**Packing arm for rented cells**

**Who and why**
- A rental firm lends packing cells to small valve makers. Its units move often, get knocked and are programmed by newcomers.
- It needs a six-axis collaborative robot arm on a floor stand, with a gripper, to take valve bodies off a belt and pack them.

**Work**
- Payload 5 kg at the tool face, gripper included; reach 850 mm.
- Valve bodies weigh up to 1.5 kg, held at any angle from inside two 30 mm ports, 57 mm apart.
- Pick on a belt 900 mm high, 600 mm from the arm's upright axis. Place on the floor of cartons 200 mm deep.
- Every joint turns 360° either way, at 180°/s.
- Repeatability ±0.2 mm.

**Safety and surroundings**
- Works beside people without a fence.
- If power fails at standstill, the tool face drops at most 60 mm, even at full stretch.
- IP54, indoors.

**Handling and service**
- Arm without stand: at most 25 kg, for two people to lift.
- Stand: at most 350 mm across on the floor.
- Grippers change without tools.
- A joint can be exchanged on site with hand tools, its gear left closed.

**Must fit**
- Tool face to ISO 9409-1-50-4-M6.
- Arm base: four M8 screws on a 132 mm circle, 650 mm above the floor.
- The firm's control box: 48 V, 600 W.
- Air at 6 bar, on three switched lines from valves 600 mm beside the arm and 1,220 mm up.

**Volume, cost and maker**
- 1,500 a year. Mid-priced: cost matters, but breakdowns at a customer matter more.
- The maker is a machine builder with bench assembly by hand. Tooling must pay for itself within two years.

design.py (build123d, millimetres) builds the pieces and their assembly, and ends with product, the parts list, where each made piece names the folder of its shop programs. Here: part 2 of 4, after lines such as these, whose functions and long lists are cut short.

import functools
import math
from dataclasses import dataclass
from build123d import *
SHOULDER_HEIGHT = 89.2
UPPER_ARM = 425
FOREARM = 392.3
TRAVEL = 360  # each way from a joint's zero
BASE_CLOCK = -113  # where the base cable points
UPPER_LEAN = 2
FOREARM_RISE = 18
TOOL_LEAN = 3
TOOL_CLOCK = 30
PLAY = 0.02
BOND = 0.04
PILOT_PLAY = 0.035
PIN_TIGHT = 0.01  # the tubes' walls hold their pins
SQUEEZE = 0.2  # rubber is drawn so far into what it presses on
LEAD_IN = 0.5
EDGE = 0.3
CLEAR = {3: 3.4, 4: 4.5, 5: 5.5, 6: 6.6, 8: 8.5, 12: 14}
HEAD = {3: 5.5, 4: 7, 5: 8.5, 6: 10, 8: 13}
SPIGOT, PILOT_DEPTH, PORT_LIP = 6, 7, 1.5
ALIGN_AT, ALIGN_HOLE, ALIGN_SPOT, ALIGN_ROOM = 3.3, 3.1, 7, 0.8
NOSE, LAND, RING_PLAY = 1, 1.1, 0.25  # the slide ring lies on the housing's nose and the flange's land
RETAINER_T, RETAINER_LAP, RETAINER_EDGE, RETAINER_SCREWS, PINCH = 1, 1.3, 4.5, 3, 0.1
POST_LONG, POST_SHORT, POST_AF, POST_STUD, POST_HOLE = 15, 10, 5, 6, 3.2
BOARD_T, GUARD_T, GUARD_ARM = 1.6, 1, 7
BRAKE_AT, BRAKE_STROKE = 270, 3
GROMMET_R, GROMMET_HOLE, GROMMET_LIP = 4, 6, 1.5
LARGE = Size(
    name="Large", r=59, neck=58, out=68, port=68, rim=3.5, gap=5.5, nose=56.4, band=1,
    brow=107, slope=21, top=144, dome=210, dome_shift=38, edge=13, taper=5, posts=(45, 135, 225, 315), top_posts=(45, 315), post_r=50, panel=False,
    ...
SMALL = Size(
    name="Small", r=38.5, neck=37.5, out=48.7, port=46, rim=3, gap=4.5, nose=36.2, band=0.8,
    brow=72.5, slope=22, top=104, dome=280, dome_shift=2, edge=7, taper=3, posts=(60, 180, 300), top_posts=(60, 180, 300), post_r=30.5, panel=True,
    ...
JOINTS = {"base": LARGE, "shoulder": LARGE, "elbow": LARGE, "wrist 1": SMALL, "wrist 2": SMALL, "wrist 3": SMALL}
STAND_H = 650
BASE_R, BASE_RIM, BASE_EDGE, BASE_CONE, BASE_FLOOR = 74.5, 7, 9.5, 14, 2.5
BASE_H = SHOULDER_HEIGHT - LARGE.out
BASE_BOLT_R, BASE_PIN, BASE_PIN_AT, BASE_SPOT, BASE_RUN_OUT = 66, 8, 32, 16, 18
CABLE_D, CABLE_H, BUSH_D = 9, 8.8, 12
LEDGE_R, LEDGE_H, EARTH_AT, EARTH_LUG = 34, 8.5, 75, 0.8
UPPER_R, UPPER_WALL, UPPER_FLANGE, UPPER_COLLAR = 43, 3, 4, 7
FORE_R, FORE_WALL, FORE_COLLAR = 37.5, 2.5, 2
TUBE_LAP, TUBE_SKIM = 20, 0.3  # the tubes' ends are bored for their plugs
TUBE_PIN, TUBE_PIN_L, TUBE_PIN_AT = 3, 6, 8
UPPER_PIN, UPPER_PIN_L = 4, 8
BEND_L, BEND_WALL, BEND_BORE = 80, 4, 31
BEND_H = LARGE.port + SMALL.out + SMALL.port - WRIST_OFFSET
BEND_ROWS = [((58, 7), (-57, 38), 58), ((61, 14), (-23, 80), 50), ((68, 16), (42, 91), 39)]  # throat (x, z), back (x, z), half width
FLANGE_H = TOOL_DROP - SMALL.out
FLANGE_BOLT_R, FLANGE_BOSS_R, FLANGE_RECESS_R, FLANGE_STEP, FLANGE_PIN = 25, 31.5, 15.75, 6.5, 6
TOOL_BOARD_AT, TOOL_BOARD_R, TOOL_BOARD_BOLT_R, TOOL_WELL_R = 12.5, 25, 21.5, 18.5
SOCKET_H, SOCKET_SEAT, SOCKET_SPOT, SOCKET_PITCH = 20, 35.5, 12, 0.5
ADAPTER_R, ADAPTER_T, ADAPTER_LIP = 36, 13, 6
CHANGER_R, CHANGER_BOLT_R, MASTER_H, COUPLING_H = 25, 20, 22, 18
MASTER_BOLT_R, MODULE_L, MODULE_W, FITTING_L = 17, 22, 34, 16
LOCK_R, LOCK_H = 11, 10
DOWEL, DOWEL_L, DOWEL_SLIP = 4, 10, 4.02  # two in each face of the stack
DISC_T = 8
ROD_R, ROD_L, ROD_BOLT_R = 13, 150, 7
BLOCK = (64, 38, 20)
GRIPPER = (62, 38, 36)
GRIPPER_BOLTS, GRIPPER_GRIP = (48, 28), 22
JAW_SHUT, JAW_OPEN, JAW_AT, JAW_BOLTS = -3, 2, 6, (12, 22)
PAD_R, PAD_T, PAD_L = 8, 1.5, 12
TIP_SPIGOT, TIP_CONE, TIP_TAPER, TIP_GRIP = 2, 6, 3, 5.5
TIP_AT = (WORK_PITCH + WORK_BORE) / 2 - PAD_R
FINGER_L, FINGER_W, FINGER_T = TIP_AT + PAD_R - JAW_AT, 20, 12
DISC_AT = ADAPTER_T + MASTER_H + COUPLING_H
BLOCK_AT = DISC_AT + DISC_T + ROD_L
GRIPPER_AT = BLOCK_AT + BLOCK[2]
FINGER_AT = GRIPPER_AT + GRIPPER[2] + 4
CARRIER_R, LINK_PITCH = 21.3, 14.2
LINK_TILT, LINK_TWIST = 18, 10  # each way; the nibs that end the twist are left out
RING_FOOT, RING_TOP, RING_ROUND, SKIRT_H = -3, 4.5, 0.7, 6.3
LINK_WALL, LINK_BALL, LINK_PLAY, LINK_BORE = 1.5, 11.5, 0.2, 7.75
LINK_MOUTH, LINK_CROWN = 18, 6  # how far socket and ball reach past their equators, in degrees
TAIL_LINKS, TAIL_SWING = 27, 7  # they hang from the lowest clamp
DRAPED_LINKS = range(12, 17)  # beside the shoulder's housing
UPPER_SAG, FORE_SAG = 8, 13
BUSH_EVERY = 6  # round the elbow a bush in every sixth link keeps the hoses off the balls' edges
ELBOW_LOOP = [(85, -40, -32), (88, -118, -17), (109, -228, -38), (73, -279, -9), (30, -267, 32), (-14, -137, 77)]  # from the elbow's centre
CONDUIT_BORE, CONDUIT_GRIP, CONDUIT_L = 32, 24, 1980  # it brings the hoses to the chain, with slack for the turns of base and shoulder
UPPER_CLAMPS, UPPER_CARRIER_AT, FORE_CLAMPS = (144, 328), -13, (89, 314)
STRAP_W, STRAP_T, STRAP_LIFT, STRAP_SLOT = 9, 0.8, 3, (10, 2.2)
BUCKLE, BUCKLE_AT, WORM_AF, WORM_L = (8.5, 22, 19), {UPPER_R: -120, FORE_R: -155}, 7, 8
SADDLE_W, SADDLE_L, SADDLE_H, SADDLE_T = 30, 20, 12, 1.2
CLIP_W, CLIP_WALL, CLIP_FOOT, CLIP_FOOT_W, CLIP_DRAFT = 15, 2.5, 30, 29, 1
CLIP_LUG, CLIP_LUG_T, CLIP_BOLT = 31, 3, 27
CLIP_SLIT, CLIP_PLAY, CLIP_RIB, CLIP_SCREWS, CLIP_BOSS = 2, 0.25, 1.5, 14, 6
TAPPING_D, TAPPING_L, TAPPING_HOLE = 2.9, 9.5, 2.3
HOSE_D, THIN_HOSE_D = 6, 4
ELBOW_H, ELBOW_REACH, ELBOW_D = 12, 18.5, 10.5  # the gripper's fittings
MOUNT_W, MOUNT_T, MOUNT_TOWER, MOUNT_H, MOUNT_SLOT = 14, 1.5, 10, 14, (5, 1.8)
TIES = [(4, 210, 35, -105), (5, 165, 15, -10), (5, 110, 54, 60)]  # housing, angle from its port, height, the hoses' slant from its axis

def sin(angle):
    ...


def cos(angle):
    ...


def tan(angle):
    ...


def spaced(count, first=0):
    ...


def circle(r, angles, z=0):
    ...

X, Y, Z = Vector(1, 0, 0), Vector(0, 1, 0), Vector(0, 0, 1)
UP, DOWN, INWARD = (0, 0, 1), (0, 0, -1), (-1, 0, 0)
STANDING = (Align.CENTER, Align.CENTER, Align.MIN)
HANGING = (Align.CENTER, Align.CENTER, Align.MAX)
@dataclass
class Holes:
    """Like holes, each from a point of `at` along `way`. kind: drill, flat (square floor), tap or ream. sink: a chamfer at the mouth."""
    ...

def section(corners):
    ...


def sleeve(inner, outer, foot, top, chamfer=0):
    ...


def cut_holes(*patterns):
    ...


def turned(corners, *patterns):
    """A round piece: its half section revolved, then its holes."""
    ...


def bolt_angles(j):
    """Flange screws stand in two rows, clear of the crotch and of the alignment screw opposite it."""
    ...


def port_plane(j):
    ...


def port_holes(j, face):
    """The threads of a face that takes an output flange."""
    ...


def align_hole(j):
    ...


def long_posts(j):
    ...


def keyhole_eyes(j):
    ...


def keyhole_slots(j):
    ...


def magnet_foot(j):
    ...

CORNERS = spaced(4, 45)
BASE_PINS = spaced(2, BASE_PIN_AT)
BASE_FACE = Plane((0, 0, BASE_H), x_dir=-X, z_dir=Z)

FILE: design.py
BASE_SECTION = [
    (0, 0), (BASE_R, 0, LEAD_IN), (BASE_R, BASE_EDGE, LEAD_IN), (LARGE.neck, BASE_CONE), (LARGE.neck, BASE_H, EDGE),
    (LARGE.pilot, BASE_H, LEAD_IN), (LARGE.pilot, LEDGE_H), (LEDGE_R, LEDGE_H, LEAD_IN), (LEDGE_R, BASE_FLOOR), (0, BASE_FLOOR),
]
EARTH = Rot(Z=EARTH_AT) * Pos((LEDGE_R + LARGE.pilot) / 2, 0, LEDGE_H)  # this face is left bare
BASE_HOLES = [
    Holes("base bolts", "drill", CLEAR[8], BASE_RIM, circle(BASE_BOLT_R, CORNERS, BASE_RIM), through=True),
    Holes("locating holes", "ream", BASE_PIN, BASE_RIM, circle(BASE_BOLT_R, BASE_PINS, BASE_RIM), through=True),
    Holes("cable way", "flat", BUSH_D, BASE_R - LEDGE_R + 1, [(BASE_R, 0, CABLE_H)], INWARD),
    Holes("earth screw", "tap", 4, LEDGE_H, [tuple(EARTH.position)], through=True),
    *port_holes(LARGE, BASE_FACE),
]


def bolt_seats():
    """The middle lines of the pockets for the bolts' heads, open to the rim. Two take in the pin beside the bolt, and run out aslant."""
    near, far = BASE_BOLT_R + 1, BASE_R + BASE_SPOT
    tracks = [circle(far, [angle]) + circle(near, [angle]) for angle in CORNERS]
    for track, angle in zip(tracks[::2], BASE_PINS):
        track += circle(near, [angle]) + circle(far, [angle - BASE_RUN_OUT])
    return tracks


def make_base_plate():
    with BuildPart() as plate:
        revolve(section(BASE_SECTION), Axis.Z)
        with BuildSketch(Plane.XY.offset(BASE_RIM)):
            for track in bolt_seats():
                for start, end in zip(track, track[1:]):
                    SlotCenterPoint((Vector(start) + Vector(end)) / 2, end, BASE_SPOT)
        extrude(amount=BASE_CONE, mode=Mode.SUBTRACT)
        cut_holes(*BASE_HOLES)
    return plate.part


def make_cable_bush():
    return turned(sleeve(CABLE_D / 2, BUSH_D / 2 + SQUEEZE, 0, LARGE.neck - LARGE.pilot + 4, LEAD_IN))


# Upper arm and forearm


def tube_section(r, wall, length):
    bore, seat, deep = r - wall, r - wall + TUBE_SKIM, TUBE_LAP + 1
    return [(seat, 0, EDGE), (r, 0, EDGE), (r, length, EDGE), (seat, length, EDGE), (seat, length - deep), (bore, length - deep - 1), (bore, deep + 1), (seat, deep)]


UPPER_TUBE_L = UPPER_ARM - 2 * (LARGE.port + UPPER_COLLAR)
UPPER_TUBE_SECTION = tube_section(UPPER_R, UPPER_WALL, UPPER_TUBE_L)
UPPER_PLUG = UPPER_R - UPPER_WALL + TUBE_SKIM - BOND
TUBE_FLANGE_SECTION = [
    (UPPER_R - 7, -SPIGOT, 3), (LARGE.pilot - PILOT_PLAY, -SPIGOT, LEAD_IN), (LARGE.pilot - PILOT_PLAY, 0), (LARGE.neck, 0, EDGE), (LARGE.neck, UPPER_FLANGE, LEAD_IN),
    (UPPER_R + 3, UPPER_FLANGE), (UPPER_R + 1, UPPER_FLANGE + 1), (UPPER_R, UPPER_COLLAR), (UPPER_PLUG, UPPER_COLLAR),
    (UPPER_PLUG, UPPER_COLLAR + TUBE_LAP, 1), (UPPER_R - 7, UPPER_COLLAR + TUBE_LAP, LEAD_IN),
]
TUBE_FLANGE_HOLES = [
    Holes("flange screws", "drill", CLEAR[4], UPPER_FLANGE, circle(LARGE.bolt_r, bolt_angles(LARGE)), UP, through=True), align_hole(LARGE),
    Holes("tube pin", "ream", UPPER_PIN, 5, [(UPPER_PLUG + BOND, 0, UPPER_COLLAR + TUBE_PIN_AT)], INWARD, through=True),
]
UPPER_TUBE_HOLES = [  # reamed in one set-up: their pins make the shoulder's and the elbow's axes parallel, and back up the glue
    Holes("tube pins", "ream", UPPER_PIN - 2 * PIN_TIGHT, UPPER_WALL + 0.5, [(UPPER_R, 0, z) for z in (TUBE_PIN_AT, UPPER_TUBE_L - TUBE_PIN_AT)], INWARD, through=True),
]


def make_upper_tube():
    return turned(UPPER_TUBE_SECTION, *UPPER_TUBE_HOLES)


def make_tube_flange():
    return turned(TUBE_FLANGE_SECTION, *TUBE_FLANGE_HOLES)


def bend_body(wall, end_r):
    """The reducing bend from the elbow's flange to the forearm: half ellipses swept through the rows, and their mirror."""
    r = LARGE.neck - wall
    rows = [(Vector(r, 0, 0), Vector(-r, 0, 0), r)]
    for (x0, z0), (x1, z1), half in BEND_ROWS:
        throat, back = Vector(x0, 0, z0), Vector(x1, 0, z1)
        inward = (back - throat).normalized() * wall
        rows.append((throat + inward, back - inward * 1.2, half - wall))
    rows.append((Vector(BEND_L, 0, BEND_H - end_r), Vector(BEND_L, 0, BEND_H + end_r), end_r))
    side = Face.make_bezier_surface([[a, a + Y * 2 * half, b + Y * 2 * half, b] for a, b, half in rows], [[1, 1 / 3, 1 / 3, 1]] * len(rows))
    ends = [Face(Wire([edge, edge.mirror(Plane.XZ)])) for edge in side.edges() if edge.center().Y > 1]
    return Solid(Shell([side, side.mirror(Plane.XZ), *ends])).fix()


BEND_FACE = Plane((0, 0, 0), x_dir=-X, z_dir=-Z)
BEND_END = Plane((BEND_L, 0, BEND_H), x_dir=-Z, z_dir=X)
FORE_PLUG = FORE_R - FORE_WALL + TUBE_SKIM - BOND
FORE_END = SMALL.mouth + FORE_COLLAR
FORE_TUBE_L = FOREARM - BEND_L - SMALL.port - FORE_END
BEND_HOLES = [*port_holes(LARGE, BEND_FACE), Holes("tube pin", "ream", TUBE_PIN, 5, [(BEND_L + TUBE_PIN_AT, 0, BEND_H - FORE_PLUG - BOND)], UP, through=True)]


def bend_room(stock=0):
    with BuildPart() as room:
        add(bend_body(BEND_WALL, BEND_BORE + 1))
        split(bisect_by=Plane.XY.offset(LARGE.port_ring))
        Cylinder(LARGE.pilot - stock, 2 * LARGE.port_ring + 2)
        with Locations(BEND_END):
            Cylinder(BEND_BORE, TUBE_LAP + 10, align=STANDING)
    return room.part


def make_elbow_bend():
    with BuildPart() as bend:
        add(bend_body(0, FORE_R))
        with Locations(BEND_END):
            Cylinder(FORE_PLUG, TUBE_LAP, align=STANDING)
        chamfer(bend.faces().sort_by(Axis.X)[-1].edges(), LEAD_IN)
        add(bend_room(), mode=Mode.SUBTRACT)
        cut_holes(*BEND_HOLES)
    return bend.part


FORE_TUBE_SECTION = tube_section(FORE_R, FORE_WALL, FORE_TUBE_L)
FORE_TUBE_HOLES = [Holes("tube pins", "ream", TUBE_PIN - 2 * PIN_TIGHT, FORE_WALL + 0.5, [(FORE_R, 0, z) for z in (TUBE_PIN_AT, FORE_TUBE_L - TUBE_PIN_AT)], INWARD, through=True)]
FORE_END_GROOVE = [
    (FORE_R, SMALL.rim - LAND), (SMALL.nose, SMALL.rim - LAND), (SMALL.nose, SMALL.rim), (SMALL.pilot, SMALL.rim),
    (SMALL.pilot, SMALL.mouth - LAND), (SMALL.nose, SMALL.mouth - LAND), (SMALL.nose, SMALL.mouth), (FORE_R, SMALL.mouth),
]
FORE_END_SECTION = [
    (SMALL.pilot - 6, -SPIGOT, 1), (SMALL.pilot - PILOT_PLAY, -SPIGOT, LEAD_IN), (SMALL.pilot - PILOT_PLAY, 0), (FORE_R, 0, EDGE), *FORE_END_GROOVE,
    (FORE_R, FORE_END, EDGE), (FORE_PLUG, FORE_END), (FORE_PLUG, FORE_END + TUBE_LAP, 1), (BEND_BORE, FORE_END + TUBE_LAP, LEAD_IN),
    (BEND_BORE, FORE_END + 2), (SMALL.pilot - 6, FORE_END + 2, 1),
]
FORE_END_HOLES = [keyhole_eyes(SMALL), align_hole(SMALL), Holes("tube pin", "ream", TUBE_PIN, 5, [(-FORE_PLUG - BOND, 0, FORE_END + TUBE_PIN_AT)], (1, 0, 0), through=True)]


def make_forearm_tube():
    return turned(FORE_TUBE_SECTION, *FORE_TUBE_HOLES)


def make_forearm_end():
    with BuildPart() as end:
        revolve(section(FORE_END_SECTION), Axis.Z)
        extrude(keyhole_slots(SMALL), SMALL.rim, UP, mode=Mode.SUBTRACT)
        cut_holes(*FORE_END_HOLES)
    return end.part


# Tool flange

FLANGE_FACE = Plane.XY.offset(FLANGE_H)
TOOL_FLANGE_SECTION = [
    (0, FLANGE_STEP), (FLANGE_RECESS_R, FLANGE_STEP), (FLANGE_RECESS_R, 0, LEAD_IN), (FLANGE_BOSS_R - PLAY, 0, 1), (FLANGE_BOSS_R - PLAY, FLANGE_STEP),
    (SMALL.neck, FLANGE_STEP, 2), (SMALL.neck, FLANGE_H, EDGE), (SMALL.pilot, FLANGE_H, LEAD_IN), (SMALL.pilot, TOOL_BOARD_AT),
    (TOOL_WELL_R, TOOL_BOARD_AT), (TOOL_WELL_R, FLANGE_STEP + 2.5), (0, FLANGE_STEP + 2.5),
]
TOOL_BOARD_BOLTS = circle(TOOL_BOARD_BOLT_R, (90, 270))
BRIDGE_AT = TOOL_BOARD_AT + BOARD_T + POST_SHORT
TOOL_FLANGE_HOLES = [
    Holes("tool screws", "tap", 6, 8, circle(FLANGE_BOLT_R, CORNERS), UP, sink=EDGE),
    Holes("tool pin", "ream", FLANGE_PIN, FLANGE_STEP, [(FLANGE_BOLT_R, 0, 0)], UP, sink=EDGE),
    Holes("board screws", "tap", 3, 5.5, [(x, y, TOOL_BOARD_AT) for x, y, _ in TOOL_BOARD_BOLTS]),
    Holes("seat of the socket", "flat", SOCKET_SPOT, SMALL.neck - SOCKET_SEAT, [(SMALL.neck, 0, SOCKET_H)], INWARD),
    Holes("socket", "tap", 8, SOCKET_SEAT - SMALL.pilot + 1, [(SOCKET_SEAT, 0, SOCKET_H)], INWARD, through=True, fine=SOCKET_PITCH),
    *port_holes(SMALL, FLANGE_FACE),
]


def make_tool_flange():
    return turned(TOOL_FLANGE_SECTION, *TOOL_FLANGE_HOLES)


def make_tool_board():
    with BuildPart() as board:
        with BuildSketch():
            Circle(TOOL_BOARD_R)
            with Locations(*TOOL_BOARD_BOLTS):
                Circle(POST_HOLE / 2, mode=Mode.SUBTRACT)
        extrude(amount=BOARD_T)
    return board.part


def make_tool_bridge():
    """Holds the wires where they leave the last axle, so that their twist stays off the tool board's plug."""
    with BuildPart() as bridge:
        with BuildSketch():
            SlotCenterToCenter(2 * TOOL_BOARD_BOLT_R, GUARD_ARM, rotation=90)
            Circle(GUARD_ARM)
            with Locations(*TOOL_BOARD_BOLTS):
                Circle(POST_HOLE / 2, mode=Mode.SUBTRACT)
            Circle(GROMMET_HOLE / 2, mode=Mode.SUBTRACT)
            Rectangle(2 * GUARD_ARM, SMALL.wire_slot, align=(Align.MIN, Align.CENTER), mode=Mode.SUBTRACT)
        extrude(amount=GUARD_T)
    return bridge.part


def make_tool_socket():
    return turned([(0, -7), (4, -7), (4, 0), (5, 0), (5, 3, EDGE), (4, 3), (4, 9), (0, 9)])

def make_tool_plug():
    return turned([(0, 6), (4, 6), (4, 0), (5, 0), (5, 9), (4.5, 9), (4.5, 20), (3, 28), (0, 28)])


# The tool

MASTER_DOWELS, COUPLING_DOWELS, ROD_DOWELS, GRIPPER_DOWELS = (circle(r, spaced(2, first)) for r, first in ((14, 45), (CHANGER_BOLT_R, 90), (9, 90), (18, 50)))


def dowel_holes(points, z, way, tight):
    return Holes("dowels", "ream", DOWEL if tight else DOWEL_SLIP, DOWEL_L / 2 + 0.5 * (not tight), [(x, y, z) for x, y, _ in points], way)


ADAPTER_SECTION = [(0, -ADAPTER_T), (ADAPTER_R, -ADAPTER_T, 1), (ADAPTER_R, ADAPTER_LIP, LEAD_IN), (FLANGE_BOSS_R, ADAPTER_LIP, LEAD_IN), (FLANGE_BOSS_R, 0), (0, 0)]
ADAPTER_GRIP = 5.5
ADAPTER_HOLES = [
    Holes("tool screws", "drill", CLEAR[6], ADAPTER_T, circle(FLANGE_BOLT_R, CORNERS, -ADAPTER_T), UP, through=True),
    Holes("heads of the tool screws", "flat", HEAD[6] + 1, ADAPTER_T - ADAPTER_GRIP, circle(FLANGE_BOLT_R, CORNERS, -ADAPTER_T), UP),
    Holes("changer screws", "tap", 4, 9, circle(MASTER_BOLT_R, spaced(4), -ADAPTER_T), UP),
    Holes("tool pin", "ream", FLANGE_PIN + PLAY, FLANGE_STEP, [(FLANGE_BOLT_R, 0, 0)]),
    dowel_holes(MASTER_DOWELS, -ADAPTER_T, UP, True),
]
DISC_SECTION = sleeve(0, CHANGER_R, -DISC_T, 0, LEAD_IN)
ROD_BOLTS = spaced(2)
DISC_HOLES = [
    Holes("coupling screws", "drill", CLEAR[4], DISC_T, circle(CHANGER_BOLT_R, CORNERS), through=True),
    Holes("rod screws", "drill", CLEAR[5], DISC_T, circle(ROD_BOLT_R, ROD_BOLTS), through=True),
    Holes("heads of the rod screws", "flat", HEAD[5] + 1, 5.2, circle(ROD_BOLT_R, ROD_BOLTS)),
    dowel_holes(COUPLING_DOWELS, 0, DOWN, True),
    Holes("dowels of the rod", "ream", DOWEL_SLIP, DISC_T, ROD_DOWELS, through=True),
]
ROD_SECTION = sleeve(0, ROD_R, -ROD_L, 0, LEAD_IN)
ROD_HOLES = [
    holes for z, way in ((0, DOWN), (-ROD_L, UP))
    for holes in (Holes("rod screws", "tap", 5, 15, circle(ROD_BOLT_R, ROD_BOLTS, z), way), dowel_holes(ROD_DOWELS, z, way, True))
]


def gripper_bolts(z):
    return [(sx * GRIPPER_BOLTS[0] / 2, sy * GRIPPER_BOLTS[1] / 2, z) for sx, sy in ((1, 1), (-1, 1), (-1, -1), (1, -1))]


BLOCK_GRIP, BLOCK_CORNER = 6, 4
BLOCK_HOLES = [
    Holes("gripper screws", "tap", 4, 10, gripper_bolts(-BLOCK[2]), UP),
    dowel_holes(GRIPPER_DOWELS, -BLOCK[2], UP, True),
    dowel_holes(ROD_DOWELS, 0, DOWN, False),
    Holes("rod screws", "drill", CLEAR[5], BLOCK[2], circle(ROD_BOLT_R, ROD_BOLTS), through=True),
    Holes("heads of the rod screws", "flat", HEAD[5] + 1, BLOCK[2] - BLOCK_GRIP, circle(ROD_BOLT_R, ROD_BOLTS, -BLOCK[2]), UP),
]
FINGER_HOLES = [
    Holes("finger screws", "drill", CLEAR[4], FINGER_T, [(x, 0, -FINGER_T) for x in JAW_BOLTS], UP, through=True),
    Holes("heads of the finger screws", "flat", HEAD[4] + 1, FINGER_T - DISC_T, [(x, 0, -FINGER_T) for x in JAW_BOLTS], UP),
    Holes("tip screw", "drill", CLEAR[4], FINGER_T, [(TIP_AT, 0, -FINGER_T)], UP, through=True),
    Holes("pilot of the tip", "flat", 2 * (PAD_R - PAD_T), TIP_SPIGOT, [(TIP_AT, 0, -FINGER_T)], UP),
    Holes("head of the tip screw", "flat", HEAD[4] + 1, FINGER_T - TIP_SPIGOT - TIP_GRIP, [(TIP_AT, 0, 0)]),
]
TIP_R, NOSE_R = PAD_R - PAD_T - PLAY, PAD_R - 0.5
TIP_SECTION = [
    (0, -PAD_L - 1 - TIP_CONE), (NOSE_R - TIP_TAPER, -PAD_L - 1 - TIP_CONE), (NOSE_R, -PAD_L - 1), (NOSE_R, -PAD_L),
    (TIP_R, -PAD_L), (TIP_R, TIP_SPIGOT, LEAD_IN), (0, TIP_SPIGOT),
]
TIP_THREAD = Holes("tip screw", "tap", 4, 12, [(0, 0, TIP_SPIGOT)])


def make_tool_adapter():
    return turned(ADAPTER_SECTION, *ADAPTER_HOLES)


def make_extension_disc():
    return turned(DISC_SECTION, *DISC_HOLES)


def make_extension_rod():
    return turned(ROD_SECTION, *ROD_HOLES)


def make_gripper_block():
    with BuildPart() as block:
        with BuildSketch():
            RectangleRounded(*BLOCK[:2], BLOCK_CORNER)
        extrude(amount=-BLOCK[2])
        cut_holes(*BLOCK_HOLES)
    return block.part


def make_finger():
    with BuildPart() as finger:
        with Locations((JAW_AT, 0, 0)):
            Box(FINGER_L, FINGER_W, FINGER_T, align=(Align.MIN, Align.CENTER, Align.MAX))
        cut_holes(*FINGER_HOLES)
    return finger.part


def make_finger_tip():
    return turned(TIP_SECTION, TIP_THREAD)


def make_finger_pad():
    """At a friction of 0.6 and 120 N a jaw, the two hold 144 N."""
    return turned(sleeve(PAD_R - PAD_T, PAD_R, -PAD_L, 0))


COUPLING_THREADS = Holes("disc screws", "tap", 4, 10, circle(CHANGER_BOLT_R, CORNERS, -COUPLING_H), UP, through=True)
GRIPPER_HOLES = [
    Holes("screws", "flat", CLEAR[4], GRIPPER[2], gripper_bolts(0)),
    Holes("heads", "flat", HEAD[4] + 0.5, GRIPPER[2] - GRIPPER_GRIP, gripper_bolts(-GRIPPER[2]), UP),
    dowel_holes(GRIPPER_DOWELS, 0, DOWN, False),
]
JAW_THREADS = Holes("finger screws", "tap", 4, 9.5, [(x, 0, 0) for x in JAW_BOLTS], UP, through=True)
MODULE_PORTS = [
    Holes("air in", "tap", 5, 5, [(CHANGER_R + MODULE_L, y, -9) for y in (8, -8)], INWARD, through=True),
    Holes("air out", "tap", 5, 5, [(CHANGER_R + MODULE_L, y, -MASTER_H - 9) for y in (8, -8)], INWARD, through=True),
]
LOCK_AT, SWITCH_LEAD_AT = 240, 150
LOCK_PORT = Holes("air for the lock", "tap", 5, 5, circle(CHANGER_R, [LOCK_AT], -9), (-cos(LOCK_AT), -sin(LOCK_AT), 0), through=True)
GRIPPER_PORTS = Holes("air", "tap", 5, 5, [(x, -GRIPPER[1] / 2, -14) for x in (-6, -18)], (0, 1, 0), through=True)


def make_changer_master():
    at = circle(MASTER_BOLT_R, spaced(4), -MASTER_H)
    r, end = LOCK_R - PLAY, -MASTER_H - LOCK_H  # the boss with the locking balls, which a spring keeps locked without air
    outline = [(0, end), (r, end, 1), (r, -MASTER_H), (CHANGER_R, -MASTER_H, 1), (CHANGER_R, 0, 1), (0, 0)]
    screws = Holes("screws", "flat", CLEAR[4], MASTER_H, at, UP), Holes("heads", "flat", 8, MASTER_H - DISC_T - 1, at, UP)
    return turned(outline, *screws, dowel_holes(MASTER_DOWELS, 0, DOWN, False), LOCK_PORT)


def make_changer_coupling():
    socket = Holes("lock", "flat", 2 * LOCK_R, LOCK_H + 1, [(0, 0, 0)])
    return turned(sleeve(0, CHANGER_R, -COUPLING_H, 0, 1), socket, COUPLING_THREADS, dowel_holes(COUPLING_DOWELS, -COUPLING_H, UP, False))


def make_changer_module(height, ports):
    """One on the master and one on the coupling: air and signals pass between their faces."""
    with BuildPart() as module:
        with BuildSketch(Plane.XY.offset(-MASTER_H)):
            with Locations((CHANGER_R, 0)):
                RectangleRounded(2 * MODULE_L, MODULE_W, 2)
            Circle(CHANGER_R, mode=Mode.SUBTRACT)
        extrude(amount=height)
        cut_holes(ports)
    return module.part


def make_air_fitting(hose_d):
    r = hose_d / 2 + 2
    collar = [(r - 1.5, FITTING_L - 4), (r - 1.5, FITTING_L - 2), (r - 0.2, FITTING_L - 2), (r - 0.2, FITTING_L)]
    return turned([(1.25, -4), (2.5, -4), (2.5, 0), (r, 0), (r, FITTING_L - 4, 1), *collar, (1.25, FITTING_L)])


def make_air_elbow():
    with BuildPart() as fitting:
        revolve(section([(0, -4), (2.5, -4), (2.5, 0), (3.5, 0), (3.5, ELBOW_H), (0, ELBOW_H)]), Axis.Z)
        with BuildSketch():
            RegularPolygon(4, 6, major_radius=False)
        extrude(amount=4)
        with Locations(Pos(ELBOW_REACH, 0, ELBOW_H) * Rot(Y=90)):
            Cylinder(ELBOW_D / 2, ELBOW_REACH + ELBOW_D / 2, align=HANGING)
            Cylinder(1.25, ELBOW_REACH + 2, align=HANGING, mode=Mode.SUBTRACT)
        Cylinder(1, 2 * ELBOW_H, mode=Mode.SUBTRACT)
    return fitting.part


def make_gripper_body():
    length, width, height = GRIPPER
    with BuildPart() as body:
        Box(length, width, height, align=HANGING)
        chamfer(body.edges().filter_by(Axis.Z), 3)
        with Locations((0, 0, -height)):
            Box(length, 12.1, 4, align=STANDING, mode=Mode.SUBTRACT)
        with Locations((0, 0, 3.95 - height)):
            Box(length, 20.1, 8.1, align=STANDING, mode=Mode.SUBTRACT)  # tee slot for the jaws
        cut_holes(*GRIPPER_HOLES, GRIPPER_PORTS)
    return body.part


def make_gripper_jaw():
    with BuildPart() as jaw:
        with Locations((JAW_AT, 0, 0)):
            Box(24, 12, 8, align=(Align.MIN, Align.CENTER, Align.MIN))
        with Locations((JAW_AT, 0, 8)):
            Box(24, 20, 8, align=(Align.MIN, Align.CENTER, Align.MIN))
        with Locations((JAW_AT, 2.5, 12)):
            Box(2 * JAW_AT + 8, 4, 4, align=(Align.MAX, Align.CENTER, Align.MIN))  # its rack
        with Locations((JAW_AT, -2.5, 11.8)):
            Box(20, 4.4, 4.2, align=(Align.MIN, Align.CENTER, Align.MIN), mode=Mode.SUBTRACT)  # room for the other jaw's
        cut_holes(JAW_THREADS)
    return jaw.part


# The cable carrier and its clamps


def link_ball():
    """Above the ring stand a spherical skirt, which dips into the next link's ring, and inside it the hollow ball on its neck."""
    skirt = CARRIER_R - LINK_WALL - LINK_PLAY
    with BuildSketch(Plane.XZ, mode=Mode.PRIVATE) as half:
        with Locations((0, LINK_PITCH)):
            Circle(skirt)
            Circle(skirt - LINK_WALL, mode=Mode.SUBTRACT)
        with Locations((0, RING_TOP)):
            Rectangle(skirt, SKIRT_H, align=(Align.MIN, Align.MIN), mode=Mode.INTERSECT)
        with BuildLine():
            ball = CenterArc((0, LINK_PITCH), LINK_BALL, LINK_CROWN, -LINK_CROWN - LINK_MOUTH - LINK_TILT - 1)
            Polyline(ball @ 1, (LINK_BALL + LINK_PLAY + LINK_WALL, RING_TOP), (LINK_BORE, RING_TOP), (LINK_BORE, (ball @ 0).Y), ball @ 0)
        make_face()
    return half.sketch


def make_carrier_link():
    """A ring round a socket, and a ball that snaps into the next link's. The hoses run through the balls."""
    socket, inside, web = LINK_BALL + LINK_PLAY, CARRIER_R - LINK_WALL, RING_TOP - LINK_WALL
    hub, mouth, ceiling = socket + LINK_WALL, -socket * sin(LINK_MOUTH), socket * sin(LINK_CROWN + LINK_TILT + 1)
    with BuildPart() as link:
        revolve(section([
            (LINK_BORE, mouth), (hub, mouth, LEAD_IN), (hub, web), (inside, web), (inside, RING_FOOT),
            (CARRIER_R, RING_FOOT, RING_ROUND), (CARRIER_R, RING_TOP, RING_ROUND), (LINK_BORE, RING_TOP),
        ]), Axis.Z)
        revolve(link_ball(), Axis.Z)
        with BuildPart(mode=Mode.SUBTRACT):
            Sphere(socket)
            split(bisect_by=Plane.XY.offset(ceiling), keep=Keep.BOTTOM)
    return link.part


def make_carrier_end():
    """The chain's first ball, on a cup that grips the conduit."""
    r, floor = CARRIER_R + 2 * LINK_WALL, RING_TOP - LINK_WALL
    with BuildPart() as end:
        revolve(section([(LINK_BORE, floor), (CARRIER_R, floor), (CARRIER_R, -CONDUIT_GRIP, 1), (r, -CONDUIT_GRIP), (r, RING_TOP, 1), (LINK_BORE, RING_TOP)]), Axis.Z)
        revolve(link_ball(), Axis.Z)
    return end.part


def make_hose_bush():
    """Grips the three hoses in the ball of a link."""
    return turned(sleeve(1.04 * HOSE_D, LINK_BORE + SQUEEZE, LINK_PITCH / 2, LINK_PITCH + 1, EDGE))


def make_tie_mount():
    with BuildPart() as mount:
        with BuildSketch():
            RectangleRounded(MOUNT_W, MOUNT_W, 2)
        extrude(amount=MOUNT_T, both=True)
        Box(MOUNT_TOWER, MOUNT_TOWER, MOUNT_H, align=STANDING)
        with Locations((0, 0, MOUNT_H - MOUNT_T)), PolarLocations(0, 2, angular_range=180):
            Box(MOUNT_TOWER, *MOUNT_SLOT, align=HANGING, mode=Mode.SUBTRACT)
        with Locations((0, 0, -SMALL.r)):
            Cylinder(SMALL.r, MOUNT_W, rotation=(0, 90, 0), mode=Mode.SUBTRACT)
    return mount.part


def saddle_foot(tube_r):
    """From the tube's axis to the edges of the saddle's legs, which stand on the tube."""
    return math.sqrt(tube_r**2 - (SADDLE_W / 2 - SADDLE_T) ** 2)


def make_saddle():
    """A channel, legs up. The strap passes through both legs, and draws them onto the tube."""
    with BuildPart() as saddle:
        with BuildSketch(Plane.XZ):
            with Locations((0, SADDLE_H)):
                RectangleRounded(SADDLE_W, 2 * SADDLE_H, 2 * SADDLE_T)
                RectangleRounded(SADDLE_W - 2 * SADDLE_T, 2 * (SADDLE_H - SADDLE_T), SADDLE_T, mode=Mode.SUBTRACT)
                Rectangle(SADDLE_W, SADDLE_H, align=(Align.CENTER, Align.MIN), mode=Mode.SUBTRACT)
        extrude(amount=SADDLE_L / 2, both=True)
        with BuildSketch(Plane.YZ):
            with Locations((0, SADDLE_H - STRAP_LIFT)):
                Rectangle(*STRAP_SLOT, align=(Align.CENTER, Align.MAX))
        extrude(amount=SADDLE_W / 2, both=True, mode=Mode.SUBTRACT)
        with GridLocations(CLIP_SCREWS, 0, 2, 1):
            Hole(POST_HOLE / 2)
    return saddle.part


def make_buckle():
    """The band's worm in its shroud. x points away from the tube."""  # they are drawn as one
    height, length, width = BUCKLE
    with BuildPart() as buckle:
        Box(height, length, width)
        fillet(buckle.edges(), height / 3)
        with BuildSketch(Plane.XZ):
            RegularPolygon(WORM_AF / 2, 6, major_radius=False, rotation=30)
        extrude(amount=length / 2 + WORM_L)
    return buckle.part


def make_strap(tube_r):
    """A worm-drive band, drawn tight round the tube and through the saddle."""
    x, y = saddle_foot(tube_r) + STRAP_LIFT, SADDLE_W / 2
    leaves = math.degrees(math.atan2(y, x) + math.acos(tube_r / math.hypot(x, y)))
    with BuildPart() as strap:
        with BuildSketch():
            with BuildLine():
                arc = CenterArc((0, 0), tube_r, leaves, 360 - 2 * leaves)
                Polyline(arc @ 1, (x, -y), (x, y), arc @ 0)
            inside = make_face()
            offset(amount=STRAP_T)
            add(inside, mode=Mode.SUBTRACT)
        extrude(amount=STRAP_W / 2, both=True)
    return strap.part


CLIP_HOLES = [
    Holes("saddle screws", "flat", TAPPING_HOLE, TAPPING_L - SADDLE_T + 0.6, [(-CLIP_FOOT, side * CLIP_SCREWS / 2, 0) for side in (-1, 1)], (1, 0, 0)),
    Holes("clamp screw", "flat", CLEAR[3], CLIP_SLIT + 2 * CLIP_LUG_T, [(CLIP_BOLT, CLIP_SLIT / 2 + CLIP_LUG_T, 0)], (0, -1, 0)),
]


@functools.cache
def clip_blank():
    """A slit ring on a cored foot. Its screw draws it round the rings of two links, and its rib stands between them."""
    r, rib = CARRIER_R + CLIP_WALL, (LINK_PITCH + RING_FOOT - RING_TOP) / 2 - LINK_PLAY
    with BuildPart() as clip:
        with BuildSketch():
            Circle(r)
            Rectangle(CLIP_FOOT, CLIP_FOOT_W, align=(Align.MAX, Align.CENTER))
        extrude(amount=CLIP_W / 2, taper=CLIP_DRAFT)
        with BuildSketch():
            Rectangle(CLIP_LUG, CLIP_SLIT + 2 * CLIP_LUG_T, align=(Align.MIN, Align.CENTER))
        extrude(amount=CLIP_W / 2, taper=CLIP_DRAFT)
        with BuildPart(mode=Mode.SUBTRACT):
            with BuildSketch(Plane.XY.offset(CLIP_WALL / 2)):
                Rectangle(CLIP_FOOT - CLIP_WALL, CLIP_FOOT_W - 2 * CLIP_WALL, align=(Align.MAX, Align.CENTER))
            extrude(amount=CLIP_W / 2, taper=-CLIP_DRAFT)
            Cone(r, r - CLIP_W * tan(CLIP_DRAFT), CLIP_W, align=STANDING, mode=Mode.SUBTRACT)
            with GridLocations(0, CLIP_SCREWS, 1, 2):
                Cylinder(CLIP_BOSS / 2, 2 * CLIP_FOOT, rotation=(0, 90, 0), mode=Mode.SUBTRACT)
        with BuildSketch():
            Rectangle(CLIP_LUG + 1, CLIP_SLIT, align=(Align.MIN, Align.CENTER))
        extrude(amount=CLIP_W / 2, taper=-CLIP_DRAFT, mode=Mode.SUBTRACT)
        bore, crest, flare = CARRIER_R + CLIP_PLAY, CARRIER_R - CLIP_RIB, rib * tan(CLIP_DRAFT)
        revolve(section([(0, 0), (crest, 0), (crest + flare, rib), (bore, rib), (bore + flare, CLIP_W / 2, LEAD_IN), (r - 1, CLIP_W / 2), (r - 1, CLIP_W), (0, CLIP_W)]), Axis.Z, mode=Mode.SUBTRACT)
        mirror(about=Plane.XY)
    return clip.part


def make_clip():
    with BuildPart() as clip:
        add(clip_blank())
        cut_holes(*CLIP_HOLES)
    return clip.part


# Where the pieces stand


def frame(origin, z, x):
    return Location(Plane(origin, x_dir=x, z_dir=z))


def point(place, x=0, y=0, z=0):
    return [round(v, 3) for v in (place * Pos(x, y, z)).position]


def way(place, x=0, y=0, z=0):
    return [round(v, 6) for v in (place * Pos(x, y, z)).position - place.position]


upper_way, fore_way = Vector(sin(UPPER_LEAN), 0, cos(UPPER_LEAN)), Vector(-cos(FOREARM_RISE), 0, sin(FOREARM_RISE))
wrist_way, tool_way = Vector(cos(TOOL_LEAN), 0, sin(TOOL_LEAN)), Vector(-sin(TOOL_LEAN), 0, cos(TOOL_LEAN))
base_centre = Z * (STAND_H + SHOULDER_HEIGHT)
shoulder_centre = base_centre + Y * (LARGE.port + LARGE.out)
elbow_centre = shoulder_centre + upper_way * UPPER_ARM
wrist_1_centre = elbow_centre - Y * (LARGE.out + BEND_H) + fore_way * FOREARM
wrist_2_centre = wrist_1_centre + Y * (SMALL.out + SMALL.port)
wrist_3_centre = wrist_2_centre - wrist_way * (SMALL.out + SMALL.port)

SIZES = list(JOINTS.values())
HOUSINGS = [
    frame(centre, cap, port) * Pos(Z=-j.out)
    for j, (centre, cap, port) in zip(SIZES, [
        (base_centre, Z, Y), (shoulder_centre, Y, upper_way), (elbow_centre, Y, -upper_way),
        (wrist_1_centre, -Y, -fore_way), (wrist_2_centre, wrist_way, -Y), (wrist_3_centre, tool_way, wrist_way),
    ])
]
PORTS = [place * port_plane(j).location for j, place in zip(SIZES, HOUSINGS)]
STAND = Rot(Z=BASE_CLOCK)
BASE = STAND * Pos(Z=STAND_H)
BEND = frame(HOUSINGS[2].position, -Y, fore_way)
FORE = BEND * BEND_END.location
TOOL = HOUSINGS[5] * Pos(Z=-FLANGE_H) * Rot(Z=180 + TOOL_CLOCK)
OUTPUTS = [BASE * BASE_FACE.location, PORTS[0], BEND * BEND_FACE.location, PORTS[4], PORTS[5], TOOL * FLANGE_FACE.location]
FLIP, RADIAL = Rot(X=180), Rot(Y=90)
SOCKET = TOOL * Pos(SOCKET_SEAT, 0, SOCKET_H) * RADIAL
JAWS = [TOOL * Pos(Z=-FINGER_AT) * Rot(Z=a) for a in spaced(2)]
FITTINGS, THIN_FITTINGS, ELBOWS = (
    [TOOL * Pos(Z=-drop) * frame(at, -Vector(ports.way), Z) for ports in patterns for at in ports.at]
    for drop, *patterns in ((ADAPTER_T, MODULE_PORTS[0], LOCK_PORT), (ADAPTER_T, MODULE_PORTS[1]), (GRIPPER_AT, GRIPPER_PORTS))
)
TIE_MOUNTS = [HOUSINGS[k] * Rot(Z=angle) * frame((SMALL.r, 0, height), X, Z) for k, angle, height, _ in TIES]
GROMMETS = [place * Pos(x, 0, j.guard) for j, place in zip(SIZES, HOUSINGS) for x in (j.grommet_at, 0)]
WIDE_GROMMETS = 5  # the first ones, up to the elbow's port, hold the thick wires
TOOL_DOWELS = [
    TOOL * Pos(x, y, -drop - DOWEL_L / 2)
    for drop, points in ((ADAPTER_T, MASTER_DOWELS[:1]), (DISC_AT, COUPLING_DOWELS[:1]), (DISC_AT + DISC_T, ROD_DOWELS), (BLOCK_AT, ROD_DOWELS), (GRIPPER_AT, GRIPPER_DOWELS[:1]))
    for x, y, _ in points
]
DIAMOND_PINS = [  # head in the bought unit, lands square to the line from the round dowel
    TOOL * frame((x, y, -drop), head, Vector(x, y))
    for drop, (x, y, _), head in ((ADAPTER_T, MASTER_DOWELS[1], -Z), (DISC_AT, COUPLING_DOWELS[1], Z), (GRIPPER_AT, GRIPPER_DOWELS[1], -Z))
]
upper_side = upper_way.cross(-Y).rotate(Axis((0, 0, 0), upper_way), UPPER_CARRIER_AT)
fore_side = Y.cross(fore_way)
CLAMPS = [  # z along the tube, x toward the carrier
    *(frame(shoulder_centre + upper_way * s, upper_way, upper_side) for s in UPPER_CLAMPS),
    *(frame(FORE.position + fore_way * (s - BEND_L), fore_way, fore_side) for s in FORE_CLAMPS),
]
CLAMPED_R = (UPPER_R, UPPER_R, FORE_R, FORE_R)
CLIPS = [place * Pos(X=saddle_foot(r) + SADDLE_H + CLIP_FOOT) for place, r in zip(CLAMPS, CLAMPED_R)]
BUCKLES = [place * Rot(Z=BUCKLE_AT[r]) * Pos(X=r + STRAP_T + BUCKLE[0] / 2) for place, r in zip(CLAMPS, CLAMPED_R)]


def carrier_stretches():
    """The centres of the sockets, up to and into each clip: the tail, along the upper arm, round the elbow, along the forearm."""
    back = (RING_TOP + LINK_PITCH + RING_FOOT) / 2
    into, within, out_of = ([(clip * Pos(Z=k * LINK_PITCH - back)).position for clip in CLIPS] for k in range(3))
    foot = into[0] - Z * (TAIL_LINKS + 1) * LINK_PITCH - X * TAIL_SWING
    curves = [
        ([foot, into[0]], Z, upper_way),
        ([out_of[0], (out_of[0] + into[1]) / 2 - upper_side * UPPER_SAG, into[1]], upper_way, upper_way),
        ([out_of[1], *(elbow_centre + at for at in ELBOW_LOOP), into[2]], upper_way, fore_way),
        ([out_of[2], (out_of[2] + into[3]) / 2 - fore_side * FORE_SAG, into[3]], fore_way, fore_way),
    ]
    stretches = []
    for (points, *tangents), last in zip(curves, within):
        curve = Spline(*points, tangents=tangents, tangent_scalars=(1, 1))
        count = round(curve.length / LINK_PITCH)
        stretches.append([*(curve @ (k / count) for k in range(count + 1)), last])
    return stretches


STRETCHES = carrier_stretches()
BALLS = [centre for stretch in STRETCHES for centre in stretch]  # number k lies in the socket of link k; the carrier's end piece is number 0
CARRIER = [Plane(at, z_dir=ahead - at).location for at, ahead in zip(BALLS, [*BALLS[1:], BALLS[-1] + fore_way])]
IN_CLIP = [sum(map(len, STRETCHES[:k + 1])) - 1 for k in range(len(CLIPS))]  # the second of each clip's two links
HANGING_LINKS, LOOP_LINKS = range(IN_CLIP[0] - 1), range(IN_CLIP[1] + 1, IN_CLIP[2])
BUSHED_LINKS = [*range(IN_CLIP[1], IN_CLIP[2], BUSH_EVERY), IN_CLIP[3]]


def placed(piece, frames, *places):
    return [at * place * piece for at in frames for place in places or [Location()]]


def housed(j, piece, *places):
    """A piece in each of the three joints of a size."""
    return placed(piece, [at for size, at in zip(SIZES, HOUSINGS) if size is j], *places)


def on_output(j, piece, *places):
    return placed(piece, [at for size, at in zip(SIZES, OUTPUTS) if size is j], *places)


def in_all(piece, places):
    """A piece that all six joints share."""
    return [at * place * piece for j, at in zip(SIZES, HOUSINGS) for place in places(j)]


def ring_of(r, angles, z, turn=Location()):
    return [Rot(Z=a) * Pos(r, 0, z) * turn for a in angles]


def flange_bolts(j, z):
    return ring_of(j.bolt_r, bolt_angles(j), z)


def short_posts(j):
    return ring_of(j.post_r, j.posts, j.board + BOARD_T) + ring_of(j.post_r, j.top_posts, j.guard + GUARD_T)


def brake_place(j, z):
    return ring_of(j.pin_r, [BRAKE_AT], z)


def front_bearing_place(j):
    return Pos(Z=j.spline_foot - j.bearing[2])


def magnet_place(j):
    return Pos(Z=magnet_foot(j)) * Rot(Z=180)


def align_place(j):
    return Pos(j.neck - EDGE, 0, -ALIGN_AT) * RADIAL


# The copies' names, bodies, joins and steps, joint by joint

LINKS = ["pedestal", "shoulder link", "upper arm", "forearm", "wrist 1 link", "wrist 2 link", "tool"]
ZEROS = [90 - (BASE_CLOCK + 180), UPPER_LEAN - 90, FOREARM_RISE - 90 - UPPER_LEAN, 90 + FOREARM_RISE + TOOL_LEAN, 90, TOOL_CLOCK]  # each joint's angle as drawn
POST_COUNTS, LONG_COUNTS = [len(j.posts) for j in SIZES], [len(long_posts(j)) for j in SIZES]
SHORT_COUNTS = [len(short_posts(j)) for j in SIZES]


def named(kind, count, first=0):
    return [f"{kind}-{first + n + 1}" for n in range(count)]


GROMMET_NAMES = named("Wide grommet", WIDE_GROMMETS) + named("Grommet", len(GROMMETS) - WIDE_GROMMETS + 1)
BRIDGE_POSTS = named("Short post", 2, sum(SHORT_COUNTS))
BASE_PAIR = ["Base pin-1", "Base diamond pin-1"]
DOWEL_PAIRS = [["Tool dowel-1", "Diamond pin-1"], ["Tool dowel-2", "Diamond pin-2"], named("Tool dowel", 2, 2), named("Tool dowel", 2, 4), ["Tool dowel-7", "Diamond pin-3"]]
DOWEL_SEATS = ["Tool adapter-1", "Extension disc-1", "Extension rod-1", "Extension rod-1", "Gripper block-1"]

class Joint:
    """One of the six drives. The base and the shoulder turn their housing about a standing output flange."""

    def __init__(self, k, name):
        j = SIZES[k]
        self.k, self.name, self.j, self.place = k, name, j, HOUSINGS[k]
        self.up, self.down = way(self.place, z=1), way(self.place, z=-1)
        self.housing_link, self.output_link = (LINKS[k + 1], LINKS[k]) if k < 2 else (LINKS[k], LINKS[k + 1])
        count, before = POST_COUNTS[k], sum(POST_COUNTS[:k])
        self.long_posts, self.cap_screws = named("Long post", LONG_COUNTS[k], sum(LONG_COUNTS[:k])), named("Cap screw", count, before)
        posts = named("Short post", SHORT_COUNTS[k], sum(SHORT_COUNTS[:k]))
        self.middle_posts, self.top_posts = posts[:count], posts[count:]
        self.group = f"{name} with screws" if k > 3 else f"{name} joint"  # as it comes to the arm
        self.grommets, self.magnet_screw = GROMMET_NAMES[2 * k:2 * k + 2][::-1], f"Magnet screw-{k + 1}"
        self.washers = self.many("brake washer", 2)
        self.pin, self.spring, self.solenoid, self.plunger = (f"{kind}-{k + 1}" for kind in ("Brake pin", "Brake spring", "Solenoid", "Solenoid plunger"))
        self.front_inner, self.front_outer = self.each("bearing inner ring", "bearing outer ring")
        self.rear_inner, self.rear_outer = self.each("flanged bearing inner ring", "flanged bearing outer ring")
        self.retainer_screws = named("Retainer screw", RETAINER_SCREWS, k * RETAINER_SCREWS)
        self.flange_screws = self.many("flange screw", len(bolt_angles(j)))

    def many(self, kind, count):
        return named(f"{self.j.name} {kind}", count, self.k % 3 * count)

    def one(self, kind):
        return self.many(kind, 1)[0]

    def each(self, *kinds):
        return [self.one(kind) for kind in kinds]

    def bodies(self):
        screws = self.j.gear_screws
        return {
            self.housing_link: [
                *self.each("housing", "cap", "cap gasket", "slide ring", "flat ring", "flexspline", "roller outer ring", "seal plate", "shaft seal"),
                *self.each("stator", "bearing retainer", "drive board", "steady bush", "guard plate"), *self.retainer_screws,
                *self.many("winding", 2), *self.many("gear screw", screws), self.rear_outer, self.spring, self.solenoid,
                *self.long_posts, *self.middle_posts, *self.top_posts, *self.cap_screws, *self.grommets,
            ],
            self.output_link: [
                *self.each("output flange", "circular spline", "roller inner ring", "wave spring", "axle", "mouth bush", "magnet ring", "alignment screw"),
                *self.many("spline screw", screws), *self.flange_screws, self.front_outer, self.magnet_screw,
            ],
            # The star is held by friction only, and counts as part of the rotor
            f"{self.name} rotor": [
                *self.each("motor shaft", "wave generator", "rotor", "clutch collar", "brake star", "clutch shims", "slip spring", "code wheel", "circlip"),
                *self.washers, self.front_inner, self.rear_inner,
            ],
            f"{self.name} brake": [self.plunger],
            f"{self.name} brake pin": [self.pin],
        }

    def joints(self):
        axis = {"at": point(self.place, z=self.j.brim), "axis": self.up}
        zero = ZEROS[self.k]
        return [
            {"name": self.name, "type": "hinge", "on": LINKS[self.k], "moves": LINKS[self.k + 1], **axis, "range": [-TRAVEL - zero, TRAVEL - zero]},
            {"name": f"{self.name} rotor", "type": "hinge", "on": self.housing_link, "moves": f"{self.name} rotor", **axis},
            {"name": f"{self.name} brake", "type": "slide", "on": self.housing_link, "moves": f"{self.name} brake", "at": self.on_pin(0), "axis": self.up,
             "range": [0, BRAKE_STROKE], "holds_by": [self.solenoid, self.plunger]},
            {"name": f"{self.name} brake pin", "type": "slide", "on": self.housing_link, "moves": f"{self.name} brake pin", "at": self.on_pin(0), "axis": self.up,
             "range": [0, BRAKE_STROKE]},
        ]

    def on_pin(self, z):
        return point(self.place, *circle(self.j.pin_r, [BRAKE_AT], self.j.deck + z)[0])

    def joins(self):
        one = self.one
        return [
            [one("stator"), one("housing"), "glue"], [one("rotor"), one("motor shaft"), "glue"], [one("motor shaft"), one("wave generator"), "press"],
            [self.front_inner, one("wave generator"), "press"], [self.rear_inner, one("motor shaft"), "press"],
            [one("seal plate"), one("flexspline"), "glue"], [one("shaft seal"), one("seal plate"), "press"],
            [one("axle"), one("output flange"), "glue"],  # cured in a jig that holds its far end true
            [one("mouth bush"), one("axle"), "press"], [one("steady bush"), one("drive board"), "press"],
            [one("circlip"), one("motor shaft"), "snap"], [self.solenoid, one("drive board"), "solder"],
        ]

    def build(self):
        """The joint on the bench: gear, motor and output flange from the mouth, the rest from the cap's end."""
        one, name, screws = self.one, self.name, self.j.gear_screws
        above, below = (lambda *copies, way=way: put(copies, way, 150) for way in (self.up, self.down))
        return [
            {"group": f"{name} seal", "steps": [{"put": [one("seal plate")]}, above(one("shaft seal"))]},
            {"group": f"{name} gear", "steps": [
                {"put": self.each("wave generator", "flexspline", "circular spline", "roller inner ring", "roller outer ring")},
                above(f"@{name} seal"), above(one("motor shaft")), above(one("rotor")), below(self.front_inner, self.front_outer)]},
            {"group": f"{name} output", "steps": [{"put": [one("output flange")]}, above(one("axle")), below(one("mouth bush")), above(one("wave spring"))]},
            {"group": f"{name} board", "steps": [{"put": [one("drive board")]}, above(one("steady bush")), above(self.solenoid, self.plunger)]},
            {"group": f"{name} guard", "steps": [{"put": [one("guard plate")]}, above(*self.grommets)]},
            {"group": f"{name} joint", "steps": [
                {"put": [one("housing")]}, below(one("stator"), *self.many("winding", 2)), below(f"@{name} gear"), below(*self.many("gear screw", screws)),
                above(self.rear_inner, self.rear_outer), above(one("bearing retainer")), above(*self.retainer_screws),  # the press bears on the wave generator's nose
                below(f"@{name} output"), below(*self.many("spline screw", screws)),
                above(self.spring), above(self.pin), above(one("clutch collar")), above(self.washers[0]), above(one("brake star")), above(self.washers[1]),
                above(one("clutch shims")), above(one("slip spring")), above(one("code wheel")), above(one("circlip")),
                above(*self.long_posts), above(f"@{name} board"), above(one("magnet ring")), put([self.magnet_screw], way(self.place, x=-1), 70),
                above(*self.middle_posts), above(f"@{name} guard"), above(*self.top_posts),
                *([put(FORE_SCREWS, way(PORTS[3], z=1))] if name == "wrist 1" else [])]},
        ]

    def close(self):
        return [put([self.one("cap gasket")], self.up, 70), put([self.one("cap")], self.up, 70), put(self.cap_screws, self.up)]


def put(copies, way, travel=40):
    return {"put": list(copies), "from": list(way), "travel": travel}


def from_the_sides(screws, face, lift):
    """Two rows of screws that are brought in sideways, beside a tube."""
    half = len(screws) // 2
    return [{"put": row, "path": [way(face, z=lift), way(face, y=side * 60)]} for row, side in ((screws[:half], 1), (screws[half:], -1))]


def twisted_on(group, j, face, side, screw, rings):
    """Heads through the keyholes, a twist, the alignment screw, and both bands over the heads. side: 1 if the group brings the keyholes, -1 the screws."""
    turn = {"at": point(face), "axis": way(face, z=1), "angle": -side * j.twist}
    return [
        {**put([f"@{group}"], way(face, z=side)), "turn": turn},
        put([screw], way(face, x=1), 20),
        *({"put": [ring], "in_place": "wound"} for ring in rings),  # the split ring is laid round the gap, and the rubber band stretched over it
    ]


def output_twisted_on(drive, group, side):
    return twisted_on(group, drive.j, OUTPUTS[drive.k], side, drive.one("alignment screw"), drive.each("slide ring", "flat ring"))


DRIVES = base, shoulder, elbow, wrist_1, wrist_2, wrist_3 = [Joint(k, name) for k, name in enumerate(JOINTS)]
FORE_SCREWS = named("Small flange screw", 8, 24)
CARRIER_NAMES = ["Carrier end-1", *named("Carrier link", len(CARRIER) - 1)]
HOSE_BUSHES = dict(zip(BUSHED_LINKS, named("Hose bush", len(BUSHED_LINKS))))
STRAPS, CLAMPED_TUBES = named("Upper strap", 2) + named("Forearm strap", 2), 2 * ["Upper tube-1"] + 2 * ["Forearm tube-1"]


def clamp(k):
    return [STRAPS[k], *(f"{kind}-{k + 1}" for kind in ("Strap buckle", "Clamp saddle", "Carrier clip", "Clamp screw", "Clamp nut")), *named("Saddle screw", 2, 2 * k)]


def carrier_links(numbers):
    return [CARRIER_NAMES[k] for k in numbers] + [HOSE_BUSHES[k] for k in numbers if k in HOSE_BUSHES]


def lean_arm(angle):
    """A move of the shoulder. The carrier's tail drapes round its housing, and hangs plumb from there."""
    return {"shoulder": angle, **{f"carrier {k}.lean": angle / len(DRAPED_LINKS) for k in DRAPED_LINKS}}


def carrier_joints():
    """The tail hangs from the upper arm. So does the elbow's loop, whose last link lies in the forearm's first clip."""
    play = {"tilt": [-LINK_TILT, LINK_TILT], "lean": [-LINK_TILT, LINK_TILT], "turn": [-LINK_TWIST, LINK_TWIST]}

    def ball(k, parent, free, **more):
        return {"name": f"carrier {k}", "type": "ball", "on": f"carrier {parent}" if parent in free else "upper arm", "moves": f"carrier {k}",
                "at": list(BALLS[max(k, parent)]), "axis": way(CARRIER[k], z=1), **more}

    return [*(ball(k, k + 1, HANGING_LINKS, slack=True) for k in reversed(HANGING_LINKS)), *(ball(k, k - 1, LOOP_LINKS, range=play) for k in LOOP_LINKS)]


def bodies():
    found = {link: [] for link in LINKS}
    for drive in DRIVES:
        for name, copies in drive.bodies().items():
            found.setdefault(name, []).extend(copies)
    found["upper arm"] += [
        "Upper tube-1", *named("Tube flange", 2), *named("Upper tube pin", 2), *named("Tube screw", 20), *named("Large alignment screw", 2, 3),
        *clamp(0), *clamp(1), *carrier_links(range(HANGING_LINKS.stop, LOOP_LINKS.start)),  # the links between a tube's two clamps count as part of it
    ]
    found["forearm"] += [
        "Elbow bend-1", "Forearm tube-1", "Forearm end-1", *named("Tube pin", 2), *FORE_SCREWS, "Small alignment screw-4", "Small slide ring-4", "Small flat ring-4",
        *clamp(2), *clamp(3), *carrier_links(range(LOOP_LINKS.stop, len(CARRIER))),
    ]
    found |= {f"carrier {k}": carrier_links([k]) for k in (*HANGING_LINKS, *LOOP_LINKS)}
    for n, (k, *_) in enumerate(TIES, 1):
        found[DRIVES[k].housing_link].append(f"Tie mount-{n}")
    found["tool"] += [
        "Tool flange-1", "Tool board-1", *named("Tool board screw", 2), "Tool socket-1", "Tool plug-1", "Tool pin-1", "Tool adapter-1", *named("Adapter screw", 4),
        *BRIDGE_POSTS, "Tool bridge-1", GROMMET_NAMES[-1],
        "Changer master-1", "Changer module-1", *named("Tool screw", 4), *DOWEL_PAIRS[0], *named("Air fitting", 3),
    ]
    found["gripper"] = [
        "Changer coupling-1", "Coupling module-1", "Extension disc-1", "Extension rod-1", "Gripper block-1", "Gripper body-1",
        *named("Tool screw", 4, 4), *named("Rod screw", 4), *named("Gripper screw", 4), *named("Tool dowel", 6, 1), *named("Diamond pin", 2, 1), *named("Thin air fitting", 2), *named("Air elbow", 2),
    ]
    for k, name in enumerate(("first jaw", "second jaw")):
        found[name] = [*(f"{kind}-{k + 1}" for kind in ("Gripper jaw", "Finger", "Finger tip", "Finger pad")), *named("Tool screw", 2, 8 + 2 * k), f"Tool screw-{13 + k}"]
    return found


def carrier_steps():
    """Each clip is screwed to its saddle and strapped on; the chain is drawn endwise through the slack clips, and their screws shut them."""
    steps, screws = [], []
    for k, place in enumerate(CLAMPS):
        strap, buckle, saddle, clip, screw, nut, *saddle_screws = clamp(k)
        steps += [
            {"group": f"clamp {k + 1}", "steps": [{"put": [saddle]}, put([clip], way(place, x=1)), put(saddle_screws, way(place, x=-1))]},
            put([f"@clamp {k + 1}"], way(place, x=1)), {"put": [strap], "in_place": "threaded"}, put([buckle], way(BUCKLES[k], x=1)),
        ]
        screws += [put([screw], way(place, y=-1), 20), put([nut], way(place, y=1), 20)]
    links = [{"put": [name], "in_place": "threaded"} for name in carrier_links(range(len(CARRIER)))]
    return [*steps, *links, *screws]


def order():
    tool_up, tool_down = wrist_3.up, wrist_3.down
    return [
        *(step for drive in DRIVES for step in drive.build()),
        {"group": "upper tube", "steps": [
            {"put": ["Upper tube-1"]}, put(["Tube flange-1"], -upper_way), put(["Tube flange-2"], upper_way), put(named("Upper tube pin", 2), Y)]},
        {"group": "forearm tube", "steps": [
            {"put": ["Elbow bend-1"]}, put(["Forearm tube-1"], fore_way), put(["Forearm end-1"], fore_way), put(named("Tube pin", 2), Y), put(elbow.flange_screws, Y)]},
        {"group": "wrist 2 with screws", "steps": [{"put": ["@wrist 2 joint"]}, put(wrist_1.flange_screws, wrist_1.up)]},
        {"group": "wrist 3 with screws", "steps": [{"put": ["@wrist 3 joint"]}, put(wrist_2.flange_screws, wrist_2.up)]},
        {"group": "tool flange", "steps": [
            {"put": ["Tool flange-1"]}, put(["Tool socket-1"], way(SOCKET, z=1)), put(["Tool board-1"], tool_up), put(BRIDGE_POSTS, tool_up),
            put(["Tool bridge-1"], tool_up), put(GROMMET_NAMES[-1:], tool_up), put(named("Tool board screw", 2), tool_up), put(wrist_3.flange_screws, tool_up)]},
        *({"group": f"finger {k}", "steps": [
            {"put": [f"Finger tip-{k}"]}, put([f"Finger pad-{k}"], tool_up), put([f"Finger-{k}"], tool_up), put([f"Tool screw-{12 + k}"], tool_up)]} for k in (1, 2)),
        {"group": "long gripper", "steps": [
            {"put": ["Extension rod-1"]}, put(DOWEL_PAIRS[2], tool_up), put(DOWEL_PAIRS[3], tool_down), put(["Extension disc-1"], tool_up), put(named("Rod screw", 2), tool_up),
            put(DOWEL_PAIRS[1], tool_up), put(["Changer coupling-1", "Coupling module-1"], tool_up), put(named("Tool screw", 4, 4), tool_down),
            put(["Gripper block-1"], tool_down), put(named("Rod screw", 2, 2), tool_down), put(DOWEL_PAIRS[4], tool_down),
            put(["Gripper body-1"], tool_down), put(named("Gripper screw", 4), tool_down, 60), *(put([jaw], way(place, x=1), 60) for jaw, place in zip(named("Gripper jaw", 2), JAWS)),
            put(["@finger 1"], tool_down), put(["@finger 2"], tool_down), put(named("Tool screw", 4, 8), tool_down)]},
        {"put": ["Pedestal foot-1"]}, put(["Pedestal column-1"], Z), put(["Pedestal top-1"], Z), put(BASE_PAIR, Z),
        put(["Base plate-1"], Z), put(["Cable bush-1"], way(BASE, x=1)), put(named("Base bolt", 4), Z), put(["Earth screw-1"], Z),
        put(base.flange_screws, Z), *output_twisted_on(base, "base joint", 1),
        put(shoulder.flange_screws, Y), *output_twisted_on(shoulder, "shoulder joint", 1),
        put(["@upper tube"], upper_way), *from_the_sides(named("Tube screw", 10), PORTS[1], 15), put(["Large alignment screw-4"], Y, 20),
        put(["@elbow joint"], upper_way), *from_the_sides(named("Tube screw", 10, 10), PORTS[2], 15), put(["Large alignment screw-5"], Y, 20),
        *output_twisted_on(elbow, "forearm tube", -1),
        *twisted_on("wrist 1 joint", SMALL, PORTS[3], -1, "Small alignment screw-4", ["Small slide ring-4", "Small flat ring-4"]),
        *output_twisted_on(wrist_1, "wrist 2 with screws", -1),
        *output_twisted_on(wrist_2, "wrist 3 with screws", -1),
        *output_twisted_on(wrist_3, "tool flange", -1),
        *(step for drive in DRIVES for step in drive.close()),
        put(["Tool pin-1"], tool_down), put(["Tool adapter-1"], tool_down), put(named("Adapter screw", 4), tool_down),
        put(DOWEL_PAIRS[0], tool_down), put(["Changer master-1", "Changer module-1"], tool_down), put(named("Tool screw", 4), tool_down), put(["@long gripper"], tool_down),
        *(put([f"{kind}-{k}"], way(place, z=1))
          for kind, places in (("Air fitting", FITTINGS), ("Thin air fitting", THIN_FITTINGS), ("Air elbow", ELBOWS), ("Tie mount", TIE_MOUNTS)) for k, place in enumerate(places, 1)),
        put(["Tool plug-1"], way(SOCKET, z=1)),
        *carrier_steps(),
    ]


# What each piece is. Screws in tapped holes are set with thread locker, but for the caps'.

ALUMINIUM, CASTING, STEEL = "aluminium 6061-T6", "aluminium A356", "mild steel S235"
GREY, BLUE, BARE = "#66686a paint", "#9cc8e8 plastic", "aluminium"


def made(name, material, finish, **more):
    return {name: {"folder": name.lower().replace(" ", "_"), "material": material, "finish": finish, **more}}


def bought(name, what, material, finish, grams, **more):
    return {name: {"bought": what, "material": material, "finish": finish, "grams": grams, **more}}


def standard(name, what, **more):
    return {name: {"bought": what, **more}}


def thread(male, d, pitch, start, end):
    return {"male": male, "d": d, "pitch": pitch, "from": [0, 0, start], "to": [0, 0, end]}
